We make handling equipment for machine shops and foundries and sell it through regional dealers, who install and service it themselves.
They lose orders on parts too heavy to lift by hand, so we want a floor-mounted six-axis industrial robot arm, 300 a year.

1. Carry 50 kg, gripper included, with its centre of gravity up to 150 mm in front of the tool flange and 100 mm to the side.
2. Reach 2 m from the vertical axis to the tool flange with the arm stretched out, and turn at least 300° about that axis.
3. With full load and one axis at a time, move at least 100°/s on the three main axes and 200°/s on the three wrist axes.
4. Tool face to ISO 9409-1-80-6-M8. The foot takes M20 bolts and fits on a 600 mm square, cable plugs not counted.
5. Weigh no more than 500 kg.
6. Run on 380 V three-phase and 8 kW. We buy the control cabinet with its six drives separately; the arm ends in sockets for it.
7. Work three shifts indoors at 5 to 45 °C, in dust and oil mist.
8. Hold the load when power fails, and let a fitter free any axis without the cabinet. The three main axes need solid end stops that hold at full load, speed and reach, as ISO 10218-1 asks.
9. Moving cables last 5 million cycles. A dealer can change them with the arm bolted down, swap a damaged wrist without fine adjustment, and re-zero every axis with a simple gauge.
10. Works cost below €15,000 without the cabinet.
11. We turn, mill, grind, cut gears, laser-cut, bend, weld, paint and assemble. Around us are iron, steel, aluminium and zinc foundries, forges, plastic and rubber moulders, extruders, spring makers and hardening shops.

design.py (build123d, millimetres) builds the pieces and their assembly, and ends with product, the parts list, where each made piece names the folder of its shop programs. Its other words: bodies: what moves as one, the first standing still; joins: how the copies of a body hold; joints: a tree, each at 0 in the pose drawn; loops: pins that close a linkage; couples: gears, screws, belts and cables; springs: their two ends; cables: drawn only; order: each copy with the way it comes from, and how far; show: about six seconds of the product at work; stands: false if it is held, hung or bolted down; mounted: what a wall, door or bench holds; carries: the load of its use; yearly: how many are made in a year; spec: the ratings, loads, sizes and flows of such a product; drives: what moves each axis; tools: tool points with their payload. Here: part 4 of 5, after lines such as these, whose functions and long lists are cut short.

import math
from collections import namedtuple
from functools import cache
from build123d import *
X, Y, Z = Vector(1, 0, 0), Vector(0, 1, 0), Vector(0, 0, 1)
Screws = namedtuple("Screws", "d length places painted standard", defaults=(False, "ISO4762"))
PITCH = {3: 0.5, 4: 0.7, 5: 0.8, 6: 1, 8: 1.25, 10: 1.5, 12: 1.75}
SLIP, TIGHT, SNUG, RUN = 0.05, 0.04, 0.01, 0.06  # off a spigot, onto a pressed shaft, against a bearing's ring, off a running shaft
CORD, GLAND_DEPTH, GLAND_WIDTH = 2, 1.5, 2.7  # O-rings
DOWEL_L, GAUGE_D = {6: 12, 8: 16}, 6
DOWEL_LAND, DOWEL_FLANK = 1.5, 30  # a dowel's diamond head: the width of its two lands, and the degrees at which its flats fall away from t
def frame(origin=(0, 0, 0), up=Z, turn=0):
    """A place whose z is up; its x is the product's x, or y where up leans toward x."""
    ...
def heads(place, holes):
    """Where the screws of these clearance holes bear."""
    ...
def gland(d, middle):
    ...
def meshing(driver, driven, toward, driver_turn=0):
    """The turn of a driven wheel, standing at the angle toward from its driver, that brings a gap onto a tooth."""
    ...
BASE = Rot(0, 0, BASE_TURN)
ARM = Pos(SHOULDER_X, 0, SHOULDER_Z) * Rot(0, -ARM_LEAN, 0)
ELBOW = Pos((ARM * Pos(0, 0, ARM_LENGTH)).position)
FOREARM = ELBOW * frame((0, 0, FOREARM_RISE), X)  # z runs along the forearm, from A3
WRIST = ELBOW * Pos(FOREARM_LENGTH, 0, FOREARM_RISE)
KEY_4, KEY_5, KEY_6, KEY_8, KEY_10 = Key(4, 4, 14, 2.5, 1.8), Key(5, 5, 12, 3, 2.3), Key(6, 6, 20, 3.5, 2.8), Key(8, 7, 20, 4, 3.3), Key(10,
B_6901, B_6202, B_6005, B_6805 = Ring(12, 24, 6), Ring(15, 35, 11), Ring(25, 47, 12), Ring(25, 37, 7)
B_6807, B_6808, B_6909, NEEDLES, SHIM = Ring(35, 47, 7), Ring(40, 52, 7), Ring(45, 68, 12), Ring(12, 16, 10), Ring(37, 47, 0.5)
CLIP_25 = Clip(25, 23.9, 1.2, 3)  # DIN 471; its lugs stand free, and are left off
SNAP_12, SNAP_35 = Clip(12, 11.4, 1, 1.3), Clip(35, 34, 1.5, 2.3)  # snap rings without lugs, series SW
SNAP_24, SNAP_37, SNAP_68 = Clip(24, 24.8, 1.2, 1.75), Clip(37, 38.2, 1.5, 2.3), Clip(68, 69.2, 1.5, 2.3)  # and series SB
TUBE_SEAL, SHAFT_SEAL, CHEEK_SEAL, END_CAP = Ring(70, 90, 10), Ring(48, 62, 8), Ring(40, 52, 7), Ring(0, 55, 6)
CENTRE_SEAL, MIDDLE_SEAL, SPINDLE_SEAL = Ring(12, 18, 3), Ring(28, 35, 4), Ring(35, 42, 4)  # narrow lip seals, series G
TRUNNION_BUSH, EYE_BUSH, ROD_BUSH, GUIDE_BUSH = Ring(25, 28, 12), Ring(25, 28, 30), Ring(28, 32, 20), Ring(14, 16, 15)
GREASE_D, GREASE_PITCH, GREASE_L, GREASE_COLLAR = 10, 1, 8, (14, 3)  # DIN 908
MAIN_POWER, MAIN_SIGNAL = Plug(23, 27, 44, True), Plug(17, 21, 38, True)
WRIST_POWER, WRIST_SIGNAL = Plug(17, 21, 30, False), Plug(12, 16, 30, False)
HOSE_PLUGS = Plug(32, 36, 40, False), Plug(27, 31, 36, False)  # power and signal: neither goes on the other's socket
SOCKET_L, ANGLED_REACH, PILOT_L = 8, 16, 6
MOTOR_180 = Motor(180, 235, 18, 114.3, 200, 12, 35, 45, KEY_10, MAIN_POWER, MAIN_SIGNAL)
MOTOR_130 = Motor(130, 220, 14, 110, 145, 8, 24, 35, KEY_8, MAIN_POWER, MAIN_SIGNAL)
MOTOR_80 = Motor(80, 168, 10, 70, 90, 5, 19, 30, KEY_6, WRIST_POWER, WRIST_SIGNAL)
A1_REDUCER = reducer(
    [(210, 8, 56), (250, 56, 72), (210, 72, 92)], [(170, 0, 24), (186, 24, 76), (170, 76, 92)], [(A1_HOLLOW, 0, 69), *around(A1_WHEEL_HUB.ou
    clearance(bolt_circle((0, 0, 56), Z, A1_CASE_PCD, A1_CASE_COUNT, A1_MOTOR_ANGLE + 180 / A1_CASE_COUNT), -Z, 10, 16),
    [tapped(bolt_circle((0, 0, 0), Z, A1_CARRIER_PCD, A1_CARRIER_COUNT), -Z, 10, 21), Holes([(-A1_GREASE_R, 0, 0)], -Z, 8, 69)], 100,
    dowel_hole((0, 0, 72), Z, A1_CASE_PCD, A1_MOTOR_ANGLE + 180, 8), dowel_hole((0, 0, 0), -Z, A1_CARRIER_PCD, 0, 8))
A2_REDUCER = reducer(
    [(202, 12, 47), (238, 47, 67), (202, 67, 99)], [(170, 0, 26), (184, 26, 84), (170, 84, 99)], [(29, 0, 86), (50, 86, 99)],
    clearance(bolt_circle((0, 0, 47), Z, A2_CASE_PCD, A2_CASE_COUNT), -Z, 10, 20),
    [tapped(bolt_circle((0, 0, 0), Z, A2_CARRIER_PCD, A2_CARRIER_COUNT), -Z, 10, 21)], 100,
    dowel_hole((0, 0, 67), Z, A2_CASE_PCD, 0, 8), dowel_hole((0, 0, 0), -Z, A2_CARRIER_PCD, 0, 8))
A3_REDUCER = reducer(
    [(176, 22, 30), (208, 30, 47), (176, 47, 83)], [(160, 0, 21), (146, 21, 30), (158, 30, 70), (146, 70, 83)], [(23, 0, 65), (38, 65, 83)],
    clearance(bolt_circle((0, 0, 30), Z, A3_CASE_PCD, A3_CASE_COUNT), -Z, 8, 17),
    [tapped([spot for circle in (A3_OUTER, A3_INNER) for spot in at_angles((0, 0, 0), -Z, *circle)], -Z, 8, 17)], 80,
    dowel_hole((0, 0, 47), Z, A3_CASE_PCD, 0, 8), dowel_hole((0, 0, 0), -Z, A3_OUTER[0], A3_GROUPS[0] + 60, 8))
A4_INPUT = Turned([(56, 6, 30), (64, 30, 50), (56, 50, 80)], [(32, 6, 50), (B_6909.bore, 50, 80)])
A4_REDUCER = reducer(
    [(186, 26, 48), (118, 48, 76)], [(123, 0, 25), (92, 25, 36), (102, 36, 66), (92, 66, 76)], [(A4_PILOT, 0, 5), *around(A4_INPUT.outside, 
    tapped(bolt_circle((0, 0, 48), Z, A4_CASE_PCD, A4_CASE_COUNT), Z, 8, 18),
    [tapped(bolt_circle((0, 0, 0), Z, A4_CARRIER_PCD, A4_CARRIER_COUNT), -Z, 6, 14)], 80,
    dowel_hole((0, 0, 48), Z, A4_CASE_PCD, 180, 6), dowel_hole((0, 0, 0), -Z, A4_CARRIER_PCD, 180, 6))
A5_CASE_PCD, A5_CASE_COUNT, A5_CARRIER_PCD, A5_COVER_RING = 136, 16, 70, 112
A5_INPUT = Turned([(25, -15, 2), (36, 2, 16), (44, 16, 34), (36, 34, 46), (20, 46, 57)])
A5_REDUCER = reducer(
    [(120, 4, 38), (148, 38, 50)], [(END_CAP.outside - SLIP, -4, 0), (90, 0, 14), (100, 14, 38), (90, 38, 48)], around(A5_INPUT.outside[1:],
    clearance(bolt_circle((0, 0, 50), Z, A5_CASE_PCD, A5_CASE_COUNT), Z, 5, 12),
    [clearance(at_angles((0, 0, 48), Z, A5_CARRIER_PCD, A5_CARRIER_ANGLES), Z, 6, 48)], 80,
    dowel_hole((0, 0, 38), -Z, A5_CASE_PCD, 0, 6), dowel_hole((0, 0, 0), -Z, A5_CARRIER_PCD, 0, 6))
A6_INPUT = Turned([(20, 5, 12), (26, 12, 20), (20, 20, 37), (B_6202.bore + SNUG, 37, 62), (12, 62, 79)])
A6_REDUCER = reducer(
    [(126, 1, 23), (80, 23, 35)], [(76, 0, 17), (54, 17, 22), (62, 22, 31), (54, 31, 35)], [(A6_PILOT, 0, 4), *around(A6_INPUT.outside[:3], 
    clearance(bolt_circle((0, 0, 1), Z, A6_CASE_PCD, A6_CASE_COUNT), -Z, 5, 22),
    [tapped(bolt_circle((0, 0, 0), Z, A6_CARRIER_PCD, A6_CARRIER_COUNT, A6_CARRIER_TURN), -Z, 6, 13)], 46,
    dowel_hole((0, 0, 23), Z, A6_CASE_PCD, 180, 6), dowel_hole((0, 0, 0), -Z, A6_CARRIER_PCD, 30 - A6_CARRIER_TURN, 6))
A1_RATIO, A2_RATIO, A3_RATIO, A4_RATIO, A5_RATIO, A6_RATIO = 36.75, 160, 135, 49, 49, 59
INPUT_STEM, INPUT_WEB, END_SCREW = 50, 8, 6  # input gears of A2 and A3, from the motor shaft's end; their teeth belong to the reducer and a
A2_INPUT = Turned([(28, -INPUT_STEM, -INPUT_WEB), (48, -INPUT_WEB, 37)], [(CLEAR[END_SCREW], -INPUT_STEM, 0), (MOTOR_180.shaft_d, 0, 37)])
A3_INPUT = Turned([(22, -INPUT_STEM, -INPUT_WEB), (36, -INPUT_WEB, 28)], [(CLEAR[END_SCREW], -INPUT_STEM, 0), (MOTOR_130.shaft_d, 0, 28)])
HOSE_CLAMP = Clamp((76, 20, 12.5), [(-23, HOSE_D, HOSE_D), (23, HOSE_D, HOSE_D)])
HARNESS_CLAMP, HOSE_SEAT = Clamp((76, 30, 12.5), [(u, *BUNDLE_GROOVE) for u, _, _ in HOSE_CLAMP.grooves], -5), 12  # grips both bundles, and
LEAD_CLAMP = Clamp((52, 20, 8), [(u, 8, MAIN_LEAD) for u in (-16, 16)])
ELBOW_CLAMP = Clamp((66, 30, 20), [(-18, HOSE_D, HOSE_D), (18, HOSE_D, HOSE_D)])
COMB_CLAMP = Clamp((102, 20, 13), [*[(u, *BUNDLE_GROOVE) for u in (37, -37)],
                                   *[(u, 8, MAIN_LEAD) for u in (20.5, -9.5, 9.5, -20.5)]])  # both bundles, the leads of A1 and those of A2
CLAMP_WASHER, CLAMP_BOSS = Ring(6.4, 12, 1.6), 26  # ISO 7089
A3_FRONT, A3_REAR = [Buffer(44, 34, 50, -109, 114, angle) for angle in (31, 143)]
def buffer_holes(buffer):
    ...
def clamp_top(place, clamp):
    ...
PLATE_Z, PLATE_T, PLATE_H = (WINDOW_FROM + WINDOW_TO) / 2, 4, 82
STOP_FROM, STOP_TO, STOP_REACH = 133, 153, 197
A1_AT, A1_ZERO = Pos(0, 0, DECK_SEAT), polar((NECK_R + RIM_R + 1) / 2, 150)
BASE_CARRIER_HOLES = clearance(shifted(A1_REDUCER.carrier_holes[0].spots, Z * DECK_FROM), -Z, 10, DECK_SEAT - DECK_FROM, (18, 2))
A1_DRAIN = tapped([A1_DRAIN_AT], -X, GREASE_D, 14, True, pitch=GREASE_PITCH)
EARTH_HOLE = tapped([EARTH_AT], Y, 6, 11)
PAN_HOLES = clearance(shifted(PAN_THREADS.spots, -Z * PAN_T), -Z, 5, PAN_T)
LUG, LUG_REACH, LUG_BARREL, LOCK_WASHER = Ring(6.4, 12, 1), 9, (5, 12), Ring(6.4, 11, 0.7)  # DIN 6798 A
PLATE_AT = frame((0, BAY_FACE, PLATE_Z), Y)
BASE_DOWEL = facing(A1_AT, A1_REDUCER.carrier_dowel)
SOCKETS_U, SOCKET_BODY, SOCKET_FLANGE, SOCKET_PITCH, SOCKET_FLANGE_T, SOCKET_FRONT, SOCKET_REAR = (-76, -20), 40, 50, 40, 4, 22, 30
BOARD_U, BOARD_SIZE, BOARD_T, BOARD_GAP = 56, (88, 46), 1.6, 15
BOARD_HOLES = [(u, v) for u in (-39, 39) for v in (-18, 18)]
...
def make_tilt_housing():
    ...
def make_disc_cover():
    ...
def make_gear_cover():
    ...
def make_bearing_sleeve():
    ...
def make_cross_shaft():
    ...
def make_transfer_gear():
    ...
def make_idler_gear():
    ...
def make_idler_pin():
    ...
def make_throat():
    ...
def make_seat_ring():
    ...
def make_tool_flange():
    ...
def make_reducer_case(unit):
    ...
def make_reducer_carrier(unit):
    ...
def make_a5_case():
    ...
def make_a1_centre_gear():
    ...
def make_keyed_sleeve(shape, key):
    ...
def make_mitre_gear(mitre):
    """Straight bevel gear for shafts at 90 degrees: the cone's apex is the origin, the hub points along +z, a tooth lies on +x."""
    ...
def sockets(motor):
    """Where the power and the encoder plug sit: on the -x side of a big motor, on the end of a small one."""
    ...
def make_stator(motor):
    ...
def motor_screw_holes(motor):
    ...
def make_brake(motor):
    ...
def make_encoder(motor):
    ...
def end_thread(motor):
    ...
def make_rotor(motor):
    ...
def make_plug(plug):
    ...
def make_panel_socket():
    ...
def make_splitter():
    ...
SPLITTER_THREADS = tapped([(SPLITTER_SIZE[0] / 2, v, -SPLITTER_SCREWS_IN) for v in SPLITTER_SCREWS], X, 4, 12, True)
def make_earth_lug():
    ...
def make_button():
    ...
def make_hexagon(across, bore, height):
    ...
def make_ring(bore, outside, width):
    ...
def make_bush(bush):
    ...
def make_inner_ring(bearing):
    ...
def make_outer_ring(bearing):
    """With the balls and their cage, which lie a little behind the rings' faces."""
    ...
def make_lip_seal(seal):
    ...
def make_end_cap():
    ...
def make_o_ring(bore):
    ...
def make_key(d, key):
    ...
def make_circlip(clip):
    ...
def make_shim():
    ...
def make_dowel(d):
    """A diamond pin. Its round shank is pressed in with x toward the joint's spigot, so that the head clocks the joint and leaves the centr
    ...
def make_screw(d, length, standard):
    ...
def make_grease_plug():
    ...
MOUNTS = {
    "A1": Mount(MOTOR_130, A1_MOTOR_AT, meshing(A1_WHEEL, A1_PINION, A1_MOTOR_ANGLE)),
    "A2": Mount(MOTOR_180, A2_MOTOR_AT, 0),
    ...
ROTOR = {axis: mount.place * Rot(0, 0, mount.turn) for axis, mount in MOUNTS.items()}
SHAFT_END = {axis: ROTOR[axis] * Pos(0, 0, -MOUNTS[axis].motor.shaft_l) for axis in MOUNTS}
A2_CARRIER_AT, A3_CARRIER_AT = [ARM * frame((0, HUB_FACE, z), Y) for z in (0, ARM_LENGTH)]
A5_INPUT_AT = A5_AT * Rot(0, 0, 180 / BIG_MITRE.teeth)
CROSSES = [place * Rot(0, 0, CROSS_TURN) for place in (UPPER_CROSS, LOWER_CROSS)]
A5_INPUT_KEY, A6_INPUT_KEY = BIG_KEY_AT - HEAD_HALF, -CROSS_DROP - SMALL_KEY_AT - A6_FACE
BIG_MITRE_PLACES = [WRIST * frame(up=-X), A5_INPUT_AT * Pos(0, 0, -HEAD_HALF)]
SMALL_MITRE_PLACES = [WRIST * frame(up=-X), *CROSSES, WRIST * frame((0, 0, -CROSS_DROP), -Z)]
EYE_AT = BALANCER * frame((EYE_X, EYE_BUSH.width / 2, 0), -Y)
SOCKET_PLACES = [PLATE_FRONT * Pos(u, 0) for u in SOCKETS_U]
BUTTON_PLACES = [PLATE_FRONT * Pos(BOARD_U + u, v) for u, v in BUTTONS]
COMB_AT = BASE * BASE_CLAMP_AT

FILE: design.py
CLAMP_WASHER_PLACES = [*[clamp_top(place, HOSE_CLAMP) for place in CLAMP_PLACES], clamp_top(TURRET_CLAMP_AT, HARNESS_CLAMP), clamp_top(COMB_AT, COMB_CLAMP),
                       *[clamp_top(place, LEAD_CLAMP) for place in LEAD_CLAMP_AT.values()], clamp_top(ELBOW_CLAMP_AT, ELBOW_CLAMP)]
CLAMP_HEADS = [place * Pos(0, 0, CLAMP_WASHER.width) for place in CLAMP_WASHER_PLACES]
BUFFERS = dict(zip(("Front shoulder buffer-1", "Rear shoulder buffer-1", "Buffer-1", "Buffer-2"), [*[(buffer, ARM * seat) for buffer, seat in ARM_BUFFERS], (A3_FRONT, ELBOW * LUG_SEAT)]))
BUFFER_PLACES = [place for _, place in BUFFERS.values()]
LUG_AT = heads(BASE, EARTH_HOLE)[0] * Rot(0, 0, 135)
GREASE_PORTS = {  # each gear room has an inlet and an outlet; those of the A5 and A6 reducers are the two outlet plugs
    "base": heads(BASE, A1_DRAIN), "turret": [heads(Pos(), port)[0] for port in (*TURRET_GREASE, TURRET_DRAIN)], "upper arm": [heads(ARM, port)[0] for port in ARM_GREASE],
    "forearm": [*[heads(ELBOW, port)[0] for port in ELBOW_GREASE], *[heads(FOREARM, port)[0] for port in HOUSING_GREASE]],
    "wrist": heads(WRIST, HEAD_GREASE), "hand": [*heads(WRIST, BRIDGE_GREASE), *[heads(GEAR_COVER_AT, port)[0] for port in GEAR_COVER_GREASE]]}
GREASE_PLACES = [place for places in GREASE_PORTS.values() for place in places]
BEARINGS = {
    "6909": (B_6909, [FOREARM * Pos(0, 0, A4_BEARING_AT)]),
    "6805": (B_6805, [FOREARM * Pos(0, 0, REAR_BEARING_AT)]),
    "6807": (B_6807, [FOREARM * Pos(0, 0, TAIL_BEARING_AT)]),
    "6005": (B_6005, [FOREARM * Pos(0, 0, NOSE_BEARING_AT)]),
    "6808": (B_6808, [UPPER_CROSS * Pos(0, 0, GEAR_FACE - CHEEK_SEAL.width - B_6808.width)]),
    "6901": (B_6901, [*[place * Pos(0, 0, z) for place in CROSSES for z in (SMALL_MITRE.back, SLEEVE_TO - B_6901.width)],
                      *[IDLER_AT * Pos(0, 0, z) for z in IDLER_BEARINGS_AT], FOREARM * Pos(0, 0, INNER_BEARING_AT)]),
    "6202": (B_6202, [WRIST * Pos(0, 0, A6_BEARING_AT)]),
}

CASES = {"A1": (A1_REDUCER, A1_AT), "A2": (A2_REDUCER, A2_AT), "A3": (A3_REDUCER, A3_AT), "A4": (A4_REDUCER, A4_AT), "A5": (A5_REDUCER, A5_AT), "A6": (A6_REDUCER, A6_AT)}
CLIPS = {  # each ring stands on the face that it holds
    "Circlip": (CLIP_25, [CRANK_AT * frame((0, 0, CLIP_Z), -Z)]),
    "Circlip 12": (SNAP_12, [FOREARM * frame((0, 0, INNER_BEARING_AT), -Z), FOREARM * Pos(0, 0, INNER_SHOULDER),
                             *[place * Pos(0, 0, TRANSFER_HUB_TO) for place in CROSSES], IDLER_AT * Pos(0, 0, IDLER_TO)]),
    **{name: (clip, [FOREARM * frame((0, 0, z), -Z)]) for name, clip, z in (
        ("Circlip 24", SNAP_24, INNER_BEARING_AT), ("Circlip 35", SNAP_35, TAIL_BEARING_AT), ("Snap ring 68", SNAP_68, A4_BEARING_AT), ("Snap ring 37", SNAP_37, REAR_BEARING_AT))},
}
CARRIERS_AT = {"A1": BASE * A1_AT, "A2": A2_CARRIER_AT, "A3": A3_CARRIER_AT, "A4": A4_AT, "A5": A5_AT, "A6": A6_AT}
DOWELS = {  # joint: the hole that its dowel is pressed into, and where that hole's piece lies
    **{f"{axis} case": (unit.case_dowel, place) for axis, (unit, place) in CASES.items()},
    **{f"{axis} carrier": (CASES[axis][0].carrier_dowel, place) for axis, place in CARRIERS_AT.items()},
    "forearm": (FOREARM_DOWEL, FOREARM), "collar": (COLLAR_DOWEL, FOREARM), "throat": (THROAT_DOWEL, WRIST), "seat ring": (RING_DOWEL, WRIST),
}
CASTING_DOWELS = {"A1 carrier": (BASE_DOWEL, BASE), "A5 carrier": (HEAD_DOWEL, WRIST)}  # the centre gear and the shield cover these carriers' backs, so base and wrist body take the press
DOWELS.update(CASTING_DOWELS)


def axes_with(motor):
    return [axis for axis, mount in MOUNTS.items() if mount.motor is motor]


def plug_places(plug):
    return [mount.place * place for mount in MOUNTS.values() for place, kind in zip(sockets(mount.motor), (mount.motor.power_plug, mount.motor.signal_plug)) if kind is plug]


def halves(clamp, places):
    return [half for place in places for half in (place, clamp_top(place, clamp) * Rot(0, 180, 0))]


def lock_place(place, hole, shaft_d, length):
    """A set screw in a radial hole, with its tip on the shaft."""
    entry = Vector(hole.spots[0])
    return place * frame(entry + hole.up * (shaft_d / 2 + length - entry.dot(hole.up)), hole.up)


SCREWS = {
    "Plate screw": Screws(5, 12, [*heads(BASE * PLATE_AT, PLATE_HOLES), *heads(BASE * PLATE_AT, HATCH_HOLES)]),
    "Socket screw": Screws(4, 8, [place * Pos(u, v, SOCKET_FLANGE_T) for place in SOCKET_PLACES for u, v in SOCKET_SCREWS]),
    "Post screw": Screws(3, 16, heads(GUARD_AT, GUARD_HOLES)),
    "Board screw": Screws(3, 6, [BOARD_AT * Pos(u, v, BOARD_T) for u, v in BOARD_HOLES]),
    "Earth screw": Screws(6, 10, [LUG_AT * Pos(0, 0, LUG.width + LOCK_WASHER.width)]),
    "A1 carrier screw": Screws(10, 35, heads(BASE, BASE_CARRIER_HOLES)),
    "A1 case screw": Screws(10, 30, heads(A1_AT, A1_REDUCER.case_holes)),
    "Stop pin screw": Screws(8, 16, [frame((STOP_X, STOP_PIN.grooves[0][0] / 2 + 16, STOP_LOCK_Z), Y)], False, "ISO4026"),
    "Buffer screw": Screws(6, 20, [head for buffer, place in BUFFERS.values() for head in heads(place, buffer_holes(buffer))], False, "ISO7380"),
    "A2 case screw": Screws(10, 35, heads(A2_AT, A2_REDUCER.case_holes), True),
    "A2 carrier screw": Screws(10, 35, heads(ARM, A2_CARRIER_HOLES)),
    "Shoulder cover screw": Screws(5, 10, heads(COVER_AT, COVER_HOLES), True, "ISO7380"),
    "Pad screw": Screws(5, 10, [head for place in NAME_PLACES for head in heads(place, NAME_HOLES)], False, "ISO7380"),
    "Clamp screw": Screws(6, 35, CLAMP_HEADS[:2]),
    "Turret clamp screw": Screws(6, 35, CLAMP_HEADS[2:3]),
    "Base clamp screw": Screws(6, 35, CLAMP_HEADS[3:4]),
    "Lead clamp screw": Screws(6, 30, CLAMP_HEADS[4:6]),
    "Elbow clamp screw": Screws(6, 50, CLAMP_HEADS[6:]),
    "Pan screw": Screws(5, 10, heads(BASE, PAN_HOLES), False, "ISO7380"),
    "Trunnion screw": Screws(5, 12, [head for place in PIVOT_PLACES for head in heads(place, TRUNNION_PIN_HOLES)], True),
    "Crank pin screw": Screws(4, 10, heads(CRANK_AT, CRANK_PIN_HOLES), True),
    "Barrel cap screw": Screws(8, 30, heads(ALONG_BALANCER, CAP_HOLES), True),
    "Rear plug screw": Screws(6, 16, heads(ALONG_BALANCER, REAR_PLUG_HOLES), True),
    "A3 outer carrier screw": Screws(8, 30, heads(ARM, A3_CARRIER_HOLES[0])),
    "A3 inner carrier screw": Screws(8, 30, heads(ARM, A3_CARRIER_HOLES[1]), True),
    "A3 case screw": Screws(8, 35, heads(A3_AT, A3_REDUCER.case_holes), True),
    "Bracket screw": Screws(6, 16, heads(BRACKET_AT, BRACKET_HOLES)),
    "Splitter screw": Screws(4, 16, heads(BRACKET_AT, SPLITTER_HOLES)),
    "Forearm screw": Screws(6, 30, heads(FOREARM, REAR_HOLES), True),
    "Collar screw": Screws(8, 60, heads(FOREARM, COLLAR_HOLES), True),
    "A4 case screw": Screws(8, 25, heads(FOREARM, HOUSING_HOLES), True),
    "A4 carrier screw": Screws(6, 25, heads(WRIST, CONE_HOLES), True),
    "A5 carrier screw": Screws(6, 60, heads(A5_AT, A5_REDUCER.carrier_holes[0])),
    "Disc cover screw": Screws(5, 30, heads(DISC_COVER_AT, DISC_COVER_HOLES), True),
    "Gear cover screw": Screws(4, 40, heads(GEAR_COVER_AT, GEAR_COVER_HOLES), True),
    "Throat screw": Screws(4, 16, heads(WRIST, THROAT_HOLES), True),
    "Seat ring screw": Screws(5, 20, heads(WRIST, SEAT_RING_HOLES)),
    "A6 case screw": Screws(5, 35, heads(A6_AT, A6_REDUCER.case_holes)),
    "Tool flange screw": Screws(6, 16, heads(WRIST, TOOL_FLANGE_HOLES)),
    **{f"{axis} motor screw": Screws(motor.screw, {5: 20, 8: 25, 12: 35}[motor.screw], heads(place, motor_screw_holes(motor))) for axis, (motor, place, _) in MOUNTS.items()},
    **{f"{axis} input screw": Screws(END_SCREW, 60, [SHAFT_END[axis] * frame((0, 0, -INPUT_STEM), -Z)]) for axis in ("A2", "A3")},
    **{f"{axis} pinion screw": Screws(END_SCREW, 16, [SHAFT_END[axis] * frame((0, 0, -PINION_WEB), -Z)]) for axis in ("A1", "A4", "A5")},
    "A6 set screw": Screws(6, 6, [lock_place(FOREARM, COUPLING_HOLE, MOTOR_80.shaft_d, 6)], False, "ISO4026"),
    "Rod set screw": Screws(5, 6, [lock_place(ALONG_BALANCER, PISTON_LOCK, ROD_THREAD, 6), lock_place(EYE_AT, EYE_LOCK, ROD_THREAD, 6)], False, "ISO4026"),
    "Mitre set screw": Screws(4, 4, [lock_place(place, MITRE_LOCKS[mitre], mitre.bore, 4) for mitre, places in ((SMALL_MITRE, SMALL_MITRE_PLACES), (BIG_MITRE, BIG_MITRE_PLACES)) for place in places], False, "ISO4026"),
    "Outlet plug": Screws(OUTLET_D, OUTLET_PLUG_L, [*heads(DISC_COVER_AT, DISC_OUTLET), *heads(WRIST, FLANGE_OUTLET)], True, "ISO4026"),
}


def screws(name):
    kind = SCREWS[name]
    return [place * make_screw(kind.d, kind.length, kind.standard) for place in kind.places]


def repeated(part, places):
    return [place * part for place in places]


def circlips(name):
    return repeated(make_circlip(CLIPS[name][0]), CLIPS[name][1])


def seal_pair(seal, backs):
    """One at each end of a gap between two shafts, with its lip toward the grease."""
    return repeated(make_lip_seal(seal), [FOREARM * frame((0, 0, z), up) for z, up in zip(backs, (-Z, Z))])


def dowel_place(hole):
    """Half sunk in its hole, with x on the radius of the joint, whose axis runs through the piece's origin."""
    mouth = hole.spots[0]
    return Location(Plane(mouth - hole.up * DOWEL_L[hole.d] / 2, x_dir=hole.up * mouth.dot(hole.up) - mouth, z_dir=hole.up))


def dowels(d):
    return repeated(make_dowel(d), [place * dowel_place(hole) for hole, place in DOWELS.values() if hole.d == d])


def on_motors(make, motor):
    return repeated(make(motor), [ROTOR[axis] if make is make_rotor else MOUNTS[axis].place for axis in axes_with(motor)])


def in_gland(place, d, start, end):
    return place * Pos(0, 0, (start + end) / 2) * make_o_ring(d)


def on_output_face(axis):
    unit, place = CASES[axis]
    return in_gland(place, unit.face_ring, 0, GLAND_DEPTH)


def pilot_rings(motor):
    return [in_gland(MOUNTS[axis].place, *gland(motor.pilot, -PILOT_L / 2)) for axis in axes_with(motor)]


def inner_rings(size):
    return repeated(make_inner_ring(BEARINGS[size][0]), BEARINGS[size][1])


def outer_rings(size):
    return repeated(make_outer_ring(BEARINGS[size][0]), BEARINGS[size][1])


if __name__ == "__main__":
    assembly = Compound(children=[
        BASE * make_base(),  # Base-1
        BASE * make_cable_tube(),  # Cable tube-1
        BASE * make_tube_liner(),  # Tube liner-1
        BASE * PLATE_AT * make_connector_plate(),  # Connector plate-1
        BASE * make_clamp_tongue(),  # Clamp tongue-1
        BASE * make_harness_pan(),  # Harness pan-1
        BASE * PLATE_AT * make_board_hatch(),  # Board hatch-1
        GUARD_AT * make_button_guard(),  # Button guard-1
        BOARD_AT * make_brake_board(),  # Brake board-1
        LUG_AT * make_earth_lug(),  # Earth lug-1
        LUG_AT * Pos(0, 0, LUG.width) * make_ring(*LOCK_WASHER),  # Earth lock washer-1
        SOCKET_PLACES[0] * make_panel_socket(),  # Power socket-1
        SOCKET_PLACES[1] * make_panel_socket(),  # Signal socket-1
        *repeated(make_button(), BUTTON_PLACES),  # Release button
        *repeated(make_hexagon(BUTTON_NUT[0], BUTTON_D, BUTTON_NUT[1]), [place * Pos(0, 0, -PLATE_T - BUTTON_NUT[1]) for place in BUTTON_PLACES]),  # Button nut
        *repeated(make_hexagon(POST_AF, 3, BOARD_GAP), [BOARD_AT * Pos(u, v, -BOARD_GAP) for u, v in BOARD_HOLES]),  # Board post
        BASE * A1_AT * make_reducer_carrier(A1_REDUCER),  # A1 reducer carrier-1
        A1_AT * make_reducer_case(A1_REDUCER),  # A1 reducer case-1
        A1_AT * make_a1_centre_gear(),  # A1 reducer input-1
        Pos() * make_turret(),  # Turret-1
        frame((0, 0, GEAR_ROOM_TOP + TUBE_SEAL.width), -Z) * make_lip_seal(TUBE_SEAL),  # Tube seal-1
        Pos(STOP_X, 0) * make_stop_pin(),  # Stop pin-1
        Pos(STOP_X, 0, STOP_FROM) * make_stop_sleeve(),  # Stop sleeve-1
        ROTOR["A1"] * make_a1_pinion(),  # A1 pinion-1
        A2_AT * make_reducer_case(A2_REDUCER),  # A2 reducer case-1
        A2_CARRIER_AT * make_reducer_carrier(A2_REDUCER),  # A2 reducer carrier-1
        SHAFT_END["A2"] * make_keyed_sleeve(A2_INPUT, MOTOR_180.key),  # A2 reducer input-1
        ARM * make_upper_arm(),  # Upper arm-1
        COVER_AT * make_shoulder_cover(),  # Shoulder cover-1
        *repeated(make_pad_plate(), NAME_PLACES),  # Pad plate
        BUFFER_PLACES[0] * make_front_shoulder_buffer(),  # Front shoulder buffer-1
        BUFFER_PLACES[1] * make_rear_shoulder_buffer(),  # Rear shoulder buffer-1
        *repeated(make_buffer(), BUFFER_PLACES[2:]),  # Buffer
        *repeated(make_hose_clamp(), halves(HOSE_CLAMP, CLAMP_PLACES)),  # Hose clamp
        *repeated(make_harness_clamp(), halves(HARNESS_CLAMP, [TURRET_CLAMP_AT])),  # Harness clamp
        *repeated(make_lead_clamp(), halves(LEAD_CLAMP, LEAD_CLAMP_AT.values())),  # Lead clamp
        *repeated(make_comb_clamp(), halves(COMB_CLAMP, [COMB_AT])),  # Comb clamp
        *repeated(make_elbow_clamp(), halves(ELBOW_CLAMP, [ELBOW_CLAMP_AT])),  # Elbow clamp
        *repeated(make_ring(*CLAMP_WASHER), CLAMP_WASHER_PLACES),  # Clamp washer
        BALANCER * make_barrel(),  # Barrel-1
        ALONG_BALANCER * make_barrel_cap(),  # Barrel cap-1
        ALONG_BALANCER * make_rear_plug(),  # Rear plug-1
        ALONG_BALANCER * make_guide_rod(),  # Guide rod-1
        ALONG_BALANCER * make_piston(),  # Piston-1
        ALONG_BALANCER * make_piston_rod(),  # Piston rod-1
        EYE_AT * make_rod_eye(),  # Rod eye-1
        ALONG_BALANCER * Pos(0, 0, OUTER_SEATS[0]) * make_outer_spring(),  # Outer spring-1
        ALONG_BALANCER * Pos(0, 0, INNER_SEATS[0]) * make_inner_spring(),  # Inner spring-1
        *repeated(make_trunnion_pin(), PIVOT_PLACES),  # Trunnion pin
        *repeated(make_bush(TRUNNION_BUSH), [BALANCER * frame(Y * way * (TRUNNION_FACE - TRUNNION_DEPTH), Y * way) for way in (-1, 1)]),  # Trunnion bush
        ALONG_BALANCER * Pos(0, 0, BARREL_FRONT + CAP_T - ROD_BUSH.width) * make_bush(ROD_BUSH),  # Rod bush-1
        ALONG_BALANCER * Pos(0, 0, ROD_FROM) * make_bush(GUIDE_BUSH),  # Guide bush-1
        EYE_AT * make_bush(EYE_BUSH),  # Eye bush-1
        CRANK_AT * make_crank_pin(),  # Crank pin-1
        *circlips("Circlip"),  # Circlip
        *circlips("Circlip 12"),  # Circlip 12
        *circlips("Circlip 24"),  # Circlip 24
        *circlips("Circlip 35"),  # Circlip 35
        *circlips("Snap ring 68"),  # Snap ring 68
        *circlips("Snap ring 37"),  # Snap ring 37
        *dowels(6),  # Dowel 6
        *dowels(8),  # Dowel 8
        A3_CARRIER_AT * make_reducer_carrier(A3_REDUCER),  # A3 reducer carrier-1
        A3_AT * make_reducer_case(A3_REDUCER),  # A3 reducer case-1
        SHAFT_END["A3"] * make_keyed_sleeve(A3_INPUT, MOTOR_130.key),  # A3 reducer input-1
        ELBOW * make_elbow_housing(),  # Elbow housing-1
        BRACKET_AT * make_harness_bracket(),  # Harness bracket-1
        SPLITTER_AT * make_splitter(),  # Harness splitter-1
        HOSE_SOCKETS[0] * make_plug(HOSE_PLUGS[0]),  # Power hose plug-1
        HOSE_SOCKETS[1] * make_plug(HOSE_PLUGS[1]),  # Signal hose plug-1
        ROTOR["A4"] * make_a4_pinion(),  # A4 pinion-1
        ROTOR["A5"] * make_a5_pinion(),  # A5 pinion-1
        FOREARM * make_a6_coupling(),  # A6 coupling-1
        FOREARM * make_a4_wheel(),  # A4 wheel-1
        FOREARM * make_a5_wheel(),  # A5 wheel-1
        FOREARM * make_forearm_tube(),  # Forearm tube-1
        FOREARM * frame((0, 0, SEAL_AT + SHAFT_SEAL.width), -Z) * make_lip_seal(SHAFT_SEAL),  # Shaft seal-1
        FOREARM * Pos(0, 0, COLLAR_SEAL_AT) * make_lip_seal(SHAFT_SEAL),  # Collar seal-1

        *seal_pair(MIDDLE_SEAL, MIDDLE_SEALS_AT),  # Middle seal
        *seal_pair(CENTRE_SEAL, CENTRE_SEALS_AT),  # Centre seal
        FOREARM * Pos(0, 0, SPINDLE_SEAL_AT - SPINDLE_SEAL.width) * make_lip_seal(SPINDLE_SEAL),  # Spindle seal-1
        FOREARM * make_a4_shaft(),  # A4 shaft-1
        FOREARM * make_a5_shaft(),  # A5 shaft-1
        FOREARM * make_a5_spindle(),  # A5 spindle-1
        FOREARM * Pos(0, 0, NOSE_BEARING_AT - SHIM.width) * make_shim(),  # Mesh shim-1
        FOREARM * make_a6_shaft(),  # A6 shaft-1
        FOREARM * Pos(0, 0, SPINDLE_TO - NEEDLES.width) * make_bush(NEEDLES),  # Needle bearing-1
        FOREARM * make_a4_housing(),  # A4 housing-1
        A4_AT * make_reducer_case(A4_REDUCER),  # A4 reducer case-1
        A4_AT * make_reducer_carrier(A4_REDUCER),  # A4 reducer carrier-1
        A4_AT * make_keyed_sleeve(A4_INPUT, TUBE_KEY),  # A4 reducer input-1
        WRIST * make_wrist_body(),  # Wrist body-1
        WRIST * frame((CAP_AT, 0, 0), X) * make_end_cap(),  # End cap-1
        A5_AT * make_reducer_carrier(A5_REDUCER),  # A5 reducer carrier-1
        A5_AT * make_a5_case(),  # A5 reducer case-1
        A5_INPUT_AT * keyed_shaft(A5_INPUT, KEY_5, [A5_INPUT_KEY]),  # A5 reducer input-1
        WRIST * make_tilt_housing(),  # Tilt housing-1
        DISC_COVER_AT * make_disc_cover(),  # Disc cover-1
        GEAR_COVER_AT * make_gear_cover(),  # Gear cover-1
        UPPER_CROSS * Pos(0, 0, GEAR_FACE - CHEEK_SEAL.width) * make_lip_seal(CHEEK_SEAL),  # Cheek seal-1
        *repeated(make_bearing_sleeve(), [UPPER_CROSS, LOWER_CROSS]),  # Bearing sleeve
        *repeated(make_cross_shaft(), CROSSES),  # Cross shaft
        *repeated(make_transfer_gear(), CROSSES),  # Transfer gear
        IDLER_AT * Rot(0, 0, meshing(TRANSFER, TRANSFER, 90, CROSS_TURN)) * make_idler_gear(),  # Idler gear-1
        IDLER_AT * make_idler_pin(),  # Idler pin-1
        *repeated(make_mitre_gear(BIG_MITRE), BIG_MITRE_PLACES),  # A5 mitre gear
        *repeated(make_mitre_gear(SMALL_MITRE), SMALL_MITRE_PLACES),  # A6 mitre gear
        WRIST * make_throat(),  # Throat-1
        WRIST * make_seat_ring(),  # Seat ring-1
        A6_AT * make_reducer_case(A6_REDUCER),  # A6 reducer case-1
        A6_AT * make_reducer_carrier(A6_REDUCER),  # A6 reducer carrier-1
        A6_AT * keyed_shaft(A6_INPUT, KEY_4, [A6_INPUT_KEY]),  # A6 reducer input-1
        WRIST * make_tool_flange(),  # Tool flange-1
        *on_motors(make_stator, MOTOR_180),  # Motor 180 stator
        *on_motors(make_rotor, MOTOR_180),  # Motor 180 rotor
        *on_motors(make_brake, MOTOR_180),  # Motor 180 brake
        *on_motors(make_encoder, MOTOR_180),  # Motor 180 encoder
        *pilot_rings(MOTOR_180),  # Motor 180 O-ring
        *on_motors(make_stator, MOTOR_130),  # Motor 130 stator
        *on_motors(make_rotor, MOTOR_130),  # Motor 130 rotor
        *on_motors(make_brake, MOTOR_130),  # Motor 130 brake
        *on_motors(make_encoder, MOTOR_130),  # Motor 130 encoder
        *pilot_rings(MOTOR_130),  # Motor 130 O-ring
        *on_motors(make_stator, MOTOR_80),  # Motor 80 stator
        *on_motors(make_rotor, MOTOR_80),  # Motor 80 rotor
        *on_motors(make_brake, MOTOR_80),  # Motor 80 brake
        *on_motors(make_encoder, MOTOR_80),  # Motor 80 encoder
        *pilot_rings(MOTOR_80),  # Motor 80 O-ring
        *repeated(make_plug(MAIN_POWER), plug_places(MAIN_POWER)),  # Main power plug
        *repeated(make_plug(MAIN_SIGNAL), plug_places(MAIN_SIGNAL)),  # Main encoder plug
        *repeated(make_plug(WRIST_POWER), plug_places(WRIST_POWER)),  # Wrist power plug
        *repeated(make_plug(WRIST_SIGNAL), plug_places(WRIST_SIGNAL)),  # Wrist encoder plug
        in_gland(A1_AT, *A1_REDUCER.case.grooves[0]),  # A1 O-ring-1
        in_gland(A2_AT, *A2_REDUCER.case.grooves[0]),  # A2 O-ring-1
        in_gland(A3_AT, *A3_REDUCER.case.grooves[0]),  # A3 O-ring-1
        in_gland(A4_AT, *A4_REDUCER.case.grooves[0]),  # A4 O-ring-1
        in_gland(A5_AT, *A5_REDUCER.case.grooves[0]),  # A5 O-ring-1
        in_gland(A6_AT, *A6_REDUCER.case.grooves[0]),  # A6 O-ring-1
        on_output_face("A1"),  # A1 face O-ring-1
        on_output_face("A2"),  # A2 face O-ring-1
        on_output_face("A3"),  # A3 face O-ring-1
        on_output_face("A4"),  # A4 face O-ring-1
        on_output_face("A5"),  # A5 face O-ring-1
        on_output_face("A6"),  # A6 face O-ring-1
        in_gland(DISC_COVER_AT, A5_COVER_RING, -GLAND_DEPTH, 0),  # Disc cover O-ring-1
        in_gland(FOREARM, *FOREARM_REAR.grooves[0]),  # Forearm O-ring-1
        in_gland(FOREARM, *A5_SHAFT.grooves[0]),  # Spindle O-ring-1
        *inner_rings("6909"),  # Bearing 6909 inner
        *outer_rings("6909"),  # Bearing 6909 outer
        *inner_rings("6805"),  # Bearing 6805 inner
        *outer_rings("6805"),  # Bearing 6805 outer
        *inner_rings("6005"),  # Bearing 6005 inner
        *outer_rings("6005"),  # Bearing 6005 outer
        *inner_rings("6808"),  # Bearing 6808 inner
        *outer_rings("6808"),  # Bearing 6808 outer
        *inner_rings("6901"),  # Bearing 6901 inner
        *outer_rings("6901"),  # Bearing 6901 outer
        *inner_rings("6807"),  # Bearing 6807 inner
        *outer_rings("6807"),  # Bearing 6807 outer
        *inner_rings("6202"),  # Bearing 6202 inner
        *outer_rings("6202"),  # Bearing 6202 outer
        *repeated(make_key(B_6909.bore, TUBE_KEY), [FOREARM * Pos(0, 0, z) for z in A4_KEYS]),  # A4 key
        *repeated(make_key(BIG_MITRE.bore, KEY_5), [*[FOREARM * Pos(0, 0, z) for z in A5_KEYS], A5_INPUT_AT * Pos(0, 0, A5_INPUT_KEY), FOREARM * Pos(0, 0, SPINDLE_KEYS[0])]),  # A5 key
        *repeated(make_key(SMALL_MITRE.bore, KEY_4), [*[FOREARM * Pos(0, 0, z) for z in A6_KEYS], *[place * Pos(0, 0, z) for place in CROSSES for z in CROSS_KEYS], A6_AT * Pos(0, 0, A6_INPUT_KEY)]),  # A6 key
        *repeated(make_grease_plug(), GREASE_PLACES),  # Grease plug
        *screws("Plate screw"),  # Plate screw
        *screws("Socket screw"),  # Socket screw
        *screws("Post screw"),  # Post screw
        *screws("Board screw"),  # Board screw
        *screws("A1 carrier screw"),  # A1 carrier screw
        *screws("A1 case screw"),  # A1 case screw
        *screws("Stop pin screw"),  # Stop pin screw
        *screws("Buffer screw"),  # Buffer screw
        *screws("Turret clamp screw"),  # Turret clamp screw
        *screws("Base clamp screw"),  # Base clamp screw
        *screws("Lead clamp screw"),  # Lead clamp screw
        *screws("Elbow clamp screw"),  # Elbow clamp screw
        *screws("Pan screw"),  # Pan screw
        *screws("Outlet plug"),  # Outlet plug
        *screws("A2 case screw"),  # A2 case screw
        *screws("A2 carrier screw"),  # A2 carrier screw
        *screws("Shoulder cover screw"),  # Shoulder cover screw
        *screws("Pad screw"),  # Pad screw
        *screws("Clamp screw"),  # Clamp screw
        *screws("Trunnion screw"),  # Trunnion screw
        *screws("Crank pin screw"),  # Crank pin screw
        *screws("Barrel cap screw"),  # Barrel cap screw
        *screws("Rear plug screw"),  # Rear plug screw
        *screws("A3 outer carrier screw"),  # A3 outer carrier screw
        *screws("A3 inner carrier screw"),  # A3 inner carrier screw
        *screws("A3 case screw"),  # A3 case screw
        *screws("Bracket screw"),  # Bracket screw
        *screws("Splitter screw"),  # Splitter screw
        *screws("Forearm screw"),  # Forearm screw
        *screws("Collar screw"),  # Collar screw
        *screws("A4 case screw"),  # A4 case screw
        *screws("A4 carrier screw"),  # A4 carrier screw
        *screws("A5 carrier screw"),  # A5 carrier screw
        *screws("Disc cover screw"),  # Disc cover screw
        *screws("Gear cover screw"),  # Gear cover screw
        *screws("Throat screw"),  # Throat screw
        *screws("Seat ring screw"),  # Seat ring screw
        *screws("A6 case screw"),  # A6 case screw
        *screws("Tool flange screw"),  # Tool flange screw
        *screws("A6 set screw"),  # A6 set screw
        *screws("A1 motor screw"),  # A1 motor screw
        *screws("A2 motor screw"),  # A2 motor screw
        *screws("A3 motor screw"),  # A3 motor screw
        *screws("A4 motor screw"),  # A4 motor screw
        *screws("A5 motor screw"),  # A5 motor screw
        *screws("A6 motor screw"),  # A6 motor screw
        *screws("A2 input screw"),  # A2 input screw
        *screws("A3 input screw"),  # A3 input screw
        *screws("A1 pinion screw"),  # A1 pinion screw
        *screws("A4 pinion screw"),  # A4 pinion screw
        *screws("A5 pinion screw"),  # A5 pinion screw
        *screws("Rod set screw"),  # Rod set screw
        *screws("Mitre set screw"),  # Mitre set screw
        *screws("Earth screw"),  # Earth screw
    ])

# ---------------------------------------------------------------- the product

ORANGE, BLACK, DARK = "#d2481c paint", "#17181c paint", "blackened steel"
AL, STEEL, MILD, GEAR_STEEL, PIN_STEEL, SHAFT_STEEL = "aluminium 6061-T6", "steel C45", "mild steel S235", "case-hardening steel 16MnCr5", "alloy steel 42CrMo4", "hardened shaft steel"
MADE = {
    "Base": ("ductile iron", ORANGE), "Cable tube": (STEEL, "steel"), "Tube liner": ("acetal (POM)", "black plastic"), "Connector plate": (MILD, ORANGE), "Board hatch": (MILD, ORANGE),
    "Button guard": (MILD, ORANGE), "Brake board": ("FR4", "green plastic"),
    "Turret": ("ductile iron", ORANGE), "Stop pin": ("structural steel S355", DARK), "Stop sleeve": ("TPU", "black plastic"), "A1 pinion": (GEAR_STEEL, "steel"),
    "Buffer": ("TPU", "#d2481c plastic"), "Lead clamp": ("acetal (POM)", "black plastic"), "A5 spindle": (STEEL, "steel"),
    "Upper arm": ("ductile iron", ORANGE), "Shoulder cover": (MILD, ORANGE), "Pad plate": (MILD, ORANGE), "Hose clamp": ("acetal (POM)", "#d2481c plastic"),
    "Barrel": ("ductile iron", ORANGE), "Barrel cap": (MILD, ORANGE), "Rear plug": (STEEL, ORANGE), "Guide rod": (SHAFT_STEEL, "steel"), "Piston": (STEEL, "steel"),
    "Piston rod": (STEEL, "chrome"), "Rod eye": (STEEL, ORANGE), "Outer spring": ("spring steel", "steel"), "Inner spring": ("spring steel", "steel"),
    "Trunnion pin": (PIN_STEEL, ORANGE), "Crank pin": (PIN_STEEL, ORANGE),
    "Elbow housing": ("aluminium A356", ORANGE), "Harness bracket": (MILD, BLACK),
    "A4 pinion": (GEAR_STEEL, "steel"), "A5 pinion": (GEAR_STEEL, "steel"), "A4 wheel": (GEAR_STEEL, "steel"), "A5 wheel": (GEAR_STEEL, "steel"),
    "Forearm tube": ("aluminium A356", ORANGE), "A4 housing": (AL, ORANGE), "A4 shaft": (STEEL, "steel"), "A5 shaft": (STEEL, "steel"), "A6 shaft": (PIN_STEEL, "steel"),
    "Wrist body": ("aluminium A356", ORANGE), "Tilt housing": ("aluminium A356", ORANGE), "Disc cover": (AL, ORANGE), "Gear cover": (AL, ORANGE),
    "Bearing sleeve": (STEEL, "steel"), "Cross shaft": (STEEL, "steel"), "Transfer gear": (GEAR_STEEL, "steel"), "Idler gear": (GEAR_STEEL, "steel"), "Idler pin": (STEEL, "steel"),
    "Throat": (AL, ORANGE), "Seat ring": (AL, ORANGE), "Tool flange": (STEEL, DARK), "A6 coupling": (PIN_STEEL, "steel"),
    "Front shoulder buffer": ("TPU", "#d2481c plastic"), "Rear shoulder buffer": ("TPU", "#d2481c plastic"),
    "Elbow clamp": ("acetal (POM)", "black plastic"), "Comb clamp": ("acetal (POM)", "black plastic"), "Clamp tongue": (MILD, ORANGE), "Harness pan": (MILD, ORANGE),
    "Harness clamp": ("acetal (POM)", "black plastic"),
}


def xyz(vector):
    return [round(value, 4) for value in Vector(vector)]


def spot(place, *point):
    return xyz((place * Pos(*point)).position)


def way(place, direction=Z):
    return xyz((place * Pos(direction)).position - place.position)


def thread(d, pitch, start, end, male=False):
    return {"male": male, "d": d, "pitch": pitch, "from": xyz(start), "to": xyz(end)}


def threads_of(*cuts):
    return [thread(holes.d, holes.pitch, at, Vector(at) - holes.up * holes.depth) for holes in cuts if holes.how == "tap" for at in holes.spots]


def bought(name, finish, material=None, grams=None, threads=None):
    entry = {"bought": name, "finish": finish, "material": material, "grams": grams, "threads": threads}
    return {key: value for key, value in entry.items() if value}


def o_ring(bore):
    return {"bought": f"ORING {bore:g}x{CORD}"}


def motor_pieces(motor, rating, grams):
    name, label = f"Motor {motor.frame}", f"AC servo motor, {motor.frame} frame, {rating}, 3000 rpm, 380 V, short keyed shaft, with shaft seal, 24 V holding brake, absolute encoder and thermistor as thermal protector"
    socket_threads = [thread(plug.thread, 1, place.position, spot(place, 0, 0, SOCKET_L), True) for place, plug in zip(sockets(motor), (motor.power_plug, motor.signal_plug))]
    return {f"{name} stator": bought(label, BLACK, "steel", grams[0]), f"{name} rotor": bought(label, "steel", "steel", grams[1], threads_of(end_thread(motor))),
            f"{name} brake": bought(label, BLACK, "steel", grams[2]), f"{name} encoder": bought(label, BLACK, "aluminium", grams[3], socket_threads),
            f"{name} O-ring": o_ring(gland(motor.pilot, 0)[0])}


def reducer_pieces(axis, rating, finish, grams):
    unit, label = CASES[axis][0], f"cycloidal reducer with main bearings and lip seal, {rating}"
    return {f"{axis} reducer case": bought(label, finish, "steel", grams[0], threads_of(unit.case_holes)),
            f"{axis} reducer carrier": bought(label, finish, "steel", grams[1], threads_of(*unit.carrier_holes)),
            f"{axis} reducer input": bought(label, "steel", "steel", grams[2]),
            f"{axis} O-ring": o_ring(unit.case.grooves[0][0]), f"{axis} face O-ring": o_ring(unit.face_ring)}


def plug_piece(plug, use, grams):
    return bought(f"keyed M{plug.thread} servo plug, {'angled' if plug.angled else 'straight'}, {use}", "black plastic", "zinc", grams, [thread(plug.thread, 1, (0, 0, 0), (0, 0, SOCKET_L))])


def sizes(ring):
    return f"{ring.bore} x {ring.outside} x {ring.width}"


def key_piece(key):
    return bought(f"round-ended key to DIN 6885, {key.width} x {key.height} x {key.length}", "steel", "steel")


def clip_piece(clip):
    series = "SW, for a shaft" if clip.groove < clip.seat else "SB, for a bore"
    kind = "retaining ring to DIN 471" if clip is CLIP_25 else f"flat snap ring without lugs, series {series}"
    return {**bought(f"{kind}, {clip.seat} x {clip.width}", DARK, "spring steel"), "flexible": True}


BEARING_NAMES = {**{size: f"{'sealed ' * (size in ('6807', '6901'))}deep groove ball bearing {size} C3, {sizes(ring)}" for size, (ring, _) in BEARINGS.items()},
                 "6808": f"sealed thin section bearing {sizes(B_6808)}, radial, C3, 3.4 kN"}
SEALS = {"Tube seal": TUBE_SEAL, "Shaft seal": SHAFT_SEAL, "Collar seal": SHAFT_SEAL, "Cheek seal": CHEEK_SEAL, "Middle seal": MIDDLE_SEAL, "Centre seal": CENTRE_SEAL, "Spindle seal": SPINDLE_SEAL}
BUTTON_NAME = f"panel push button {BUTTON_D} mm, momentary, flush, 2 A, with solder pins"
PIECES = {
    **{name: {"folder": name.lower().replace(" ", "_"), "material": material, "finish": finish} for name, (material, finish) in MADE.items()},
    **motor_pieces(MOTOR_180, "4.5 kW, 14.3 Nm", (11000, 5500, 2700, 800)),
    **motor_pieces(MOTOR_130, "3 kW, 9.6 Nm", (6800, 3100, 1600, 500)),
    **motor_pieces(MOTOR_80, "1 kW, 3.2 Nm", (1950, 850, 500, 200)),
    **reducer_pieces("A1", f"hollow, {A1_RATIO}:1, 1180 Nm, 3900 Nm tilting and 7800 Nm for a moment, with centre gear", "steel", (8500, 10000, 2300)),
    **reducer_pieces("A2", f"{A2_RATIO}:1, 1600 Nm, with input gear", ORANGE, (8000, 14000, 500)),
    **reducer_pieces("A3", f"{A3_RATIO}:1, 1000 Nm, with input gear", ORANGE, (4600, 9000, 250)),
    **reducer_pieces("A4", f"hollow input, {A4_RATIO}:1, 250 Nm", ORANGE, (3400, 3100, 850)),
    **reducer_pieces("A5", f"{A5_RATIO}:1, 200 Nm", ORANGE, (1600, 1900, 480)),
    **reducer_pieces("A6", f"{A6_RATIO}:1, 140 Nm", DARK, (1500, 800, 150)),
    "Main power plug": plug_piece(MAIN_POWER, "motor and brake, 630 V 28 A", 120), "Main encoder plug": plug_piece(MAIN_SIGNAL, "12 poles", 70),
    "Wrist power plug": plug_piece(WRIST_POWER, "motor and brake, 630 V 14 A", 50), "Wrist encoder plug": plug_piece(WRIST_SIGNAL, "8 poles", 25),
    "Power socket": bought("keyed flange socket with potted backshell, shell 28, 37 poles, 500 V 13 A", "aluminium", "aluminium", 130),
    "Signal socket": bought("keyed flange socket with potted backshell, shell 28, second key position, 37 poles, 60 V 5 A", "aluminium", "aluminium", 120),
    "Harness splitter": bought("moulded harness splitter, an M32 power socket and an M27 signal socket in, keyed differently, 8 leads out", "black plastic", "PA6", 210,
                               [*threads_of(SPLITTER_THREADS), *[thread(plug.thread, 1, (0, v, 0), (0, v, SOCKET_L), True) for v, plug in zip(SPLITTER_HOSES, HOSE_PLUGS)]]),
    "Power hose plug": plug_piece(HOSE_PLUGS[0], "motors and brakes, 24 poles, 630 V 28 A, with hose grip", 150),
    "Signal hose plug": plug_piece(HOSE_PLUGS[1], "second key position, 28 poles, 60 V 5 A, with hose grip", 110),
    "Release button": bought(BUTTON_NAME, "stainless steel", "stainless steel", 8, [thread(BUTTON_D, BUTTON_PITCH, (0, 0, 0), (0, 0, -12), True)]),
    "Button nut": bought(f"panel nut M{BUTTON_D} x {BUTTON_PITCH}", "nickel", "brass", 1, [thread(BUTTON_D, BUTTON_PITCH, (0, 0, 0), (0, 0, BUTTON_NUT[1]))]),
    "Board post": bought(f"brass spacer M3 x {BOARD_GAP}, tapped through, {POST_AF} across flats", "brass", "brass", 2.5, [thread(3, PITCH[3], (0, 0, 0), (0, 0, BOARD_GAP))]),
    **{f"Bearing {size} {ring}": bought(BEARING_NAMES[size], "steel", "steel") for size in BEARINGS for ring in ("inner", "outer")},
    "Needle bearing": bought(f"drawn cup needle bearing HK1210, {sizes(NEEDLES)}", "steel", "steel", 5),
    **{name: bought(f"wrapped composite bush {sizes(bush)}", "bronze", "steel")
       for name, bush in (("Trunnion bush", TRUNNION_BUSH), ("Eye bush", EYE_BUSH), ("Rod bush", ROD_BUSH), ("Guide bush", GUIDE_BUSH))},
    **{name: bought(f"rotary shaft seal {sizes(seal)}, type A, nbr", "black rubber", "rubber NBR") for name, seal in SEALS.items()},
    "End cap": bought(f"rubber-covered end cap {END_CAP.outside} x {END_CAP.width}", ORANGE, "rubber NBR"),
    "A5 mitre gear": bought(f"hardened mitre gear, module {BIG_MITRE.module}, {BIG_MITRE.teeth} teeth, keyed and ground bore {BIG_MITRE.bore} H7", "steel", "steel", None, threads_of(MITRE_LOCKS[BIG_MITRE])),
    "A6 mitre gear": bought(f"hardened mitre gear, module {SMALL_MITRE.module}, {SMALL_MITRE.teeth} teeth, keyed and ground bore {SMALL_MITRE.bore} P7", "steel", "steel", None, threads_of(MITRE_LOCKS[SMALL_MITRE])),
    "A4 key": key_piece(TUBE_KEY), "A5 key": key_piece(KEY_5), "A6 key": key_piece(KEY_4),
    "Disc cover O-ring": o_ring(A5_COVER_RING), "Forearm O-ring": o_ring(FOREARM_REAR.grooves[0][0]), "Spindle O-ring": o_ring(A5_SHAFT.grooves[0][0]),
    "Earth lug": bought("angled ring terminal for M6, 4 mm2", "tin", "copper", 3),
    "Earth lock washer": bought("toothed lock washer to DIN 6798 A, for M6", "zinc steel", "spring steel"),
    "Clamp washer": bought("ISO7089 M6", "zinc steel"),
    **{name: clip_piece(clip) for name, (clip, _) in CLIPS.items()},
    **{f"Dowel {d}": bought(f"diamond locating pin {d} x {length}, hardened, shank ground r6, head {d - SLIP:g} with lands of {DOWEL_LAND}", "steel", "steel") for d, length in DOWEL_L.items()},
    "Mesh shim": bought(f"shim ring to DIN 988, {sizes(SHIM)}, picked at assembly", "steel", "steel"),
    "Grease plug": bought(f"screw plug DIN908 M{GREASE_D}x{GREASE_PITCH}, steel, hexagon socket 5", ORANGE, "steel", None, [thread(GREASE_D, GREASE_PITCH, (0, 0, 0), (0, 0, -GREASE_L), True)]),
    **{name: bought(f"{kind.standard} M{kind.d}x{kind.length}", ORANGE if kind.painted else DARK) for name, kind in SCREWS.items()},
}
PIECES["Piston rod"]["threads"] = [thread(ROD_THREAD, ROD_PITCH, (0, 0, start), (0, 0, end), True) for _, start, end in ROD.outside[::2]]
PIECES["Piston"]["threads"] = [thread(ROD_THREAD, ROD_PITCH, (0, 0, ROD_FROM), (0, 0, ROD_FROM + PISTON_L))]
PIECES["Rod eye"]["threads"] = threads_of(EYE_CUTS[1])


def copies(*names):
    """A name with its number is that copy; a kind of screw is all its copies; any other name is its first copy."""
    out = []
    for name in names:
        if name in SCREWS:
            out += [f"{name}-{k + 1}" for k in range(len(SCREWS[name].places))]
        else:
            out.append(name if name[0] == "@" or name.rpartition("-")[2].isdigit() else f"{name}-1")
    return out


def numbered(name, *numbers):
    return [f"{name}-{number}" for number in numbers]


def motor_part(axis, part):
    motor = MOUNTS[axis].motor
    return f"Motor {motor.frame} {part}-{axes_with(motor).index(axis) + 1}"


def plugs(axis):
    number = list(MOUNTS).index(axis)
    return [f"{'Main' if number < 3 else 'Wrist'} {use} plug-{number % 3 + 1}" for use in ("power", "encoder")]


def motor_case(axis):
    """All of a motor that stands still."""
    return [*[motor_part(axis, part) for part in ("stator", "brake", "encoder", "O-ring")], *plugs(axis), f"{axis} motor screw"]


def dowel(joint):
    d = DOWELS[joint][0].d
    return f"Dowel {d}-{[name for name, (hole, _) in DOWELS.items() if hole.d == d].index(joint) + 1}"


def reducer_case(axis):
    return [f"{axis} reducer case", f"{axis} O-ring", dowel(f"{axis} case")]


def reducer_carrier(axis):
    return [f"{axis} reducer carrier", f"{axis} face O-ring", dowel(f"{axis} carrier")]


def grease_plugs(body):
    return [f"Grease plug-{k + 1}" for k, place in enumerate(GREASE_PLACES) if place in GREASE_PORTS[body]]


def cross_body(k):
    return copies(f"Cross shaft-{k}", f"Transfer gear-{k}", f"Circlip 12-{k + 2}", f"A6 mitre gear-{k + 1}", f"Mitre set screw-{k + 1}", *numbered("A6 key", 2 * k, 2 * k + 1),
                  *numbered("Bearing 6901 inner", 2 * k - 1, 2 * k))


BODIES = {
    "base": copies("Base"),
    "turret": copies("Turret", *reducer_case("A1"), "A1 case screw", "Tube seal", "Stop pin", "Stop sleeve", "Stop pin screw", *grease_plugs("turret"), *motor_case("A1"),
                     *reducer_case("A2"), "A2 case screw", *motor_case("A2"), *numbered("Trunnion pin", 1, 2), "Trunnion screw",
                     *numbered("Harness clamp", 1, 2), *numbered("Lead clamp", 1, 2, 3, 4), *numbered("Clamp washer", 3, 5, 6), "Turret clamp screw", "Lead clamp screw"),
    "A1 centre gear": copies("A1 reducer input"),

    "A1 rotor": copies(motor_part("A1", "rotor"), "A1 pinion", "A1 pinion screw"),
    "A2 rotor": copies(motor_part("A2", "rotor"), "A2 reducer input", "A2 input screw"),
    "upper arm": copies("Upper arm", *reducer_carrier("A2"), "A2 carrier screw", "Shoulder cover", "Shoulder cover screw", *numbered("Pad plate", 1, 2), "Pad screw",
                        *numbered("Hose clamp", 1, 2, 3, 4), *numbered("Clamp washer", 1, 2), "Clamp screw", "Front shoulder buffer", "Rear shoulder buffer", "Buffer-1", *numbered("Buffer screw", *range(1, 7)),
                        "Crank pin", "Crank pin screw", "Circlip", *reducer_carrier("A3"), "A3 outer carrier screw", "A3 inner carrier screw", *grease_plugs("upper arm")),
    "balancer": copies("Barrel", "Barrel cap", "Barrel cap screw", "Rod bush", "Rear plug", "Rear plug screw", "Guide rod", *numbered("Trunnion bush", 1, 2), "Outer spring", "Inner spring"),
    "balancer rod": copies("Piston rod", "Piston", "Guide bush", "Rod eye", "Eye bush", "Rod set screw"),
    "forearm": copies("Elbow housing", *reducer_case("A3"), "A3 case screw", *[name for axis in ("A3", "A4", "A5", "A6") for name in motor_case(axis)], "Harness bracket", "Bracket screw",
                      "Harness splitter", "Splitter screw", "Power hose plug", "Signal hose plug", *numbered("Elbow clamp", 1, 2), "Clamp washer-7", "Elbow clamp screw",
                      "Buffer-2", *numbered("Buffer screw", 7, 8), *grease_plugs("forearm"), "Forearm tube", "Forearm O-ring", "Forearm screw", dowel("forearm"),
                      "Bearing 6909 outer", "Snap ring 68", "Shaft seal", "A4 housing", "Collar seal", "Collar screw", dowel("collar"), *reducer_case("A4"), "A4 case screw"),
    "A3 rotor": copies(motor_part("A3", "rotor"), "A3 reducer input", "A3 input screw"),
    "A4 rotor": copies(motor_part("A4", "rotor"), "A4 pinion", "A4 pinion screw"),
    "A5 rotor": copies(motor_part("A5", "rotor"), "A5 pinion", "A5 pinion screw"),
    "A4 shaft": copies("A4 shaft", "A4 wheel", *numbered("A4 key", 1, 2), "Bearing 6909 inner", "Bearing 6805 outer", "Snap ring 37", *numbered("Middle seal", 1, 2), "A4 reducer input"),
    "A5 shaft": copies("A5 shaft", "A5 wheel", *numbered("A5 key", 1, 2, 4), "Bearing 6805 inner", "A5 spindle", "Needle bearing", "Bearing 6807 inner", "Circlip 35", "Bearing 6005 inner",
                       "Bearing 6901 outer-7", "Circlip 24", *numbered("Centre seal", 1, 2), "Spindle O-ring", "A5 mitre gear-1", "Mitre set screw-5"),
    "A6 shaft": copies("A6 shaft", motor_part("A6", "rotor"), "A6 coupling", "A6 set screw", "A6 key-1", "Bearing 6901 inner-7", *numbered("Circlip 12", 1, 2),
                       "A6 mitre gear-1", "Mitre set screw-1"),
    "wrist": copies("Wrist body", *reducer_carrier("A4"), "A4 carrier screw", "Spindle seal", "Bearing 6807 outer", "Bearing 6005 outer", "Mesh shim", "End cap", *reducer_carrier("A5"), "A5 carrier screw",
                    "Bearing sleeve-1", *numbered("Bearing 6901 outer", 1, 2), "Bearing 6808 inner", *grease_plugs("wrist")),
    "A5 input": copies("A5 reducer input", "A5 key-3", "A5 mitre gear-2", "Mitre set screw-6"),
    "hand": copies("Tilt housing", *reducer_case("A5"), "Disc cover", "Disc cover screw", "Bearing 6808 outer", "Cheek seal", "Bearing sleeve-2", *numbered("Bearing 6901 outer", 3, 4), "Idler pin",
                   *numbered("Bearing 6901 inner", 5, 6), "Circlip 12-5", "Gear cover", "Gear cover screw", "Throat", "Throat screw", dowel("throat"), "Bearing 6202 outer",
                   "Seat ring", "Seat ring screw", dowel("seat ring"), *reducer_case("A6"), "A6 case screw", "Disc cover O-ring", "Outlet plug-1", *grease_plugs("hand")),
    "upper cross shaft": cross_body(1),
    "idler": copies("Idler gear", *numbered("Bearing 6901 outer", 5, 6)),
    "lower cross shaft": cross_body(2),
    "A6 input": copies("A6 reducer input", "A6 key-6", "A6 mitre gear-4", "Mitre set screw-4", "Bearing 6202 inner"),
    "flange": copies("Tool flange", *reducer_carrier("A6"), "Tool flange screw", "Outlet plug-2"),
}
PRESSED = {  # lip seals are drawn with a part of the oversize that they are sold with, bushes without it
    "Base": ["Cable tube", dowel("A1 carrier")], "Cable tube": ["Tube liner"], "Turret": ["Tube seal"], "Barrel": numbered("Trunnion bush", 1, 2), "Barrel cap": ["Rod bush"], "Rear plug": ["Guide rod"],
    "Piston rod": ["Guide bush"], "Rod eye": ["Eye bush"], "Forearm tube": ["Bearing 6909 outer", "Shaft seal", dowel("forearm"), dowel("collar")], "A4 housing": ["Collar seal"],
    "A4 shaft": ["A4 wheel", "Bearing 6909 inner", *numbered("Middle seal", 1, 2)], "A5 shaft": ["A5 wheel", "Bearing 6805 inner", "Centre seal-1"],
    "A5 spindle": ["Needle bearing", "Bearing 6807 inner", "Bearing 6005 inner", "Bearing 6901 outer-7", "Centre seal-2"], "A6 shaft": ["A6 mitre gear-1"],
    "Wrist body": ["Spindle seal", "Bearing 6807 outer", "Bearing 6005 outer", "End cap", "Bearing sleeve-1", dowel("A5 carrier")], "Bearing sleeve-1": ["Bearing 6808 inner"],
    "Tilt housing": ["Bearing 6808 outer", "Cheek seal", "Bearing sleeve-2", "Idler pin"],
    **{f"Cross shaft-{k}": [*numbered("Bearing 6901 inner", 2 * k - 1, 2 * k), f"A6 mitre gear-{k + 1}", f"Transfer gear-{k}"] for k in (1, 2)},
    "Idler gear": numbered("Bearing 6901 outer", 5, 6),
    "Throat": ["Bearing 6202 outer", dowel("throat"), dowel("seat ring")], "A6 reducer input": ["Bearing 6202 inner", "A6 mitre gear-4"],
    **{f"{axis} reducer {part}": [dowel(f"{axis} {part}")] for axis in CASES for part in ("case", "carrier") if f"{axis} {part}" not in CASTING_DOWELS},
}


def hinge(name, on, moves, place, axis, limits=None):
    joint = {"name": name, "type": "hinge", "on": on, "moves": moves, "at": xyz(place.position), "axis": xyz(axis)}
    return {**joint, "range": list(limits)} if limits else joint


def spindle(body, on, place, axis):
    return hinge(body, on, body, place, axis)


def couple(follows, drive, ratio, follower, driver, **more):
    return {"follows": follows, "drive": drive, "ratio": ratio, "between": copies(follower, driver), **more}


def reduction(follows, axis, ratio, output="carrier"):
    return couple(follows, axis, ratio, f"{axis} reducer input", f"{axis} reducer {output}", unit=True)


def drive(axis, rated, peak, speed, **more):
    return {"joint": axis, "by": [motor_part(axis, "stator"), motor_part(axis, "rotor")], "rated": rated, "peak": peak, "speed": speed, "brake": True, **more}


# ---------------------------------------------------------------- order of assembly

ALONG = Vector(way(BALANCER, X))
OUTWARD = Vector(way(BASE, Y))


def put(direction, travel, *names):
    return {"put": copies(*names), "from": xyz(direction), "travel": travel}


def first(*names):
    return {"put": copies(*names)}


def steered(name, *moves):
    """A piece whose way in has corners; the moves run from its place outward."""
    return {"put": copies(name), "path": [xyz(move) for move in moves]}


def sprung(name):
    """A ring that is opened or closed to go into its groove."""
    return {"put": copies(name), "in_place": "opened"}


def group(name, direction, travel, *steps):
    return [{"group": name, "steps": list(steps)}, put(direction, travel, f"@{name}")]


def screw_in(*names):
    steps = []
    for name in names:
        kind, ways = SCREWS[name], {}
        for copy, place in zip(copies(name), kind.places):
            ways.setdefault(tuple(way(place)), []).append(copy)
        steps += [put(direction, kind.length + 8, *those) for direction, those in ways.items()]
    return steps


def screw_one(name, number):
    return put(way(SCREWS[name].places[number - 1]), 30, f"{name}-{number}")


def screw_in_sideways(name, axis):
    """Screws between two flanges come to their holes from the side."""
    kind = SCREWS[name]
    outward = [place.position - (axis * Pos(0, 0, (axis.inverse() * place).position.Z)).position for place in kind.places]
    return [steered(copy, way(place, Z * (kind.length + 2)), out) for copy, place, out in zip(copies(name), kind.places, outward)]


def bearing(size, direction, travel, number=1):
    return put(direction, travel, f"Bearing {size} inner-{number}", f"Bearing {size} outer-{number}")


def fit_dowel(joint):
    hole, place = DOWELS[joint]
    return put(way(place, hole.up), DOWEL_L[hole.d], dowel(joint))


def fit_clamp(name, place, *numbers):
    return [put(way(place), 20, half) for half in numbered(name, *numbers)]
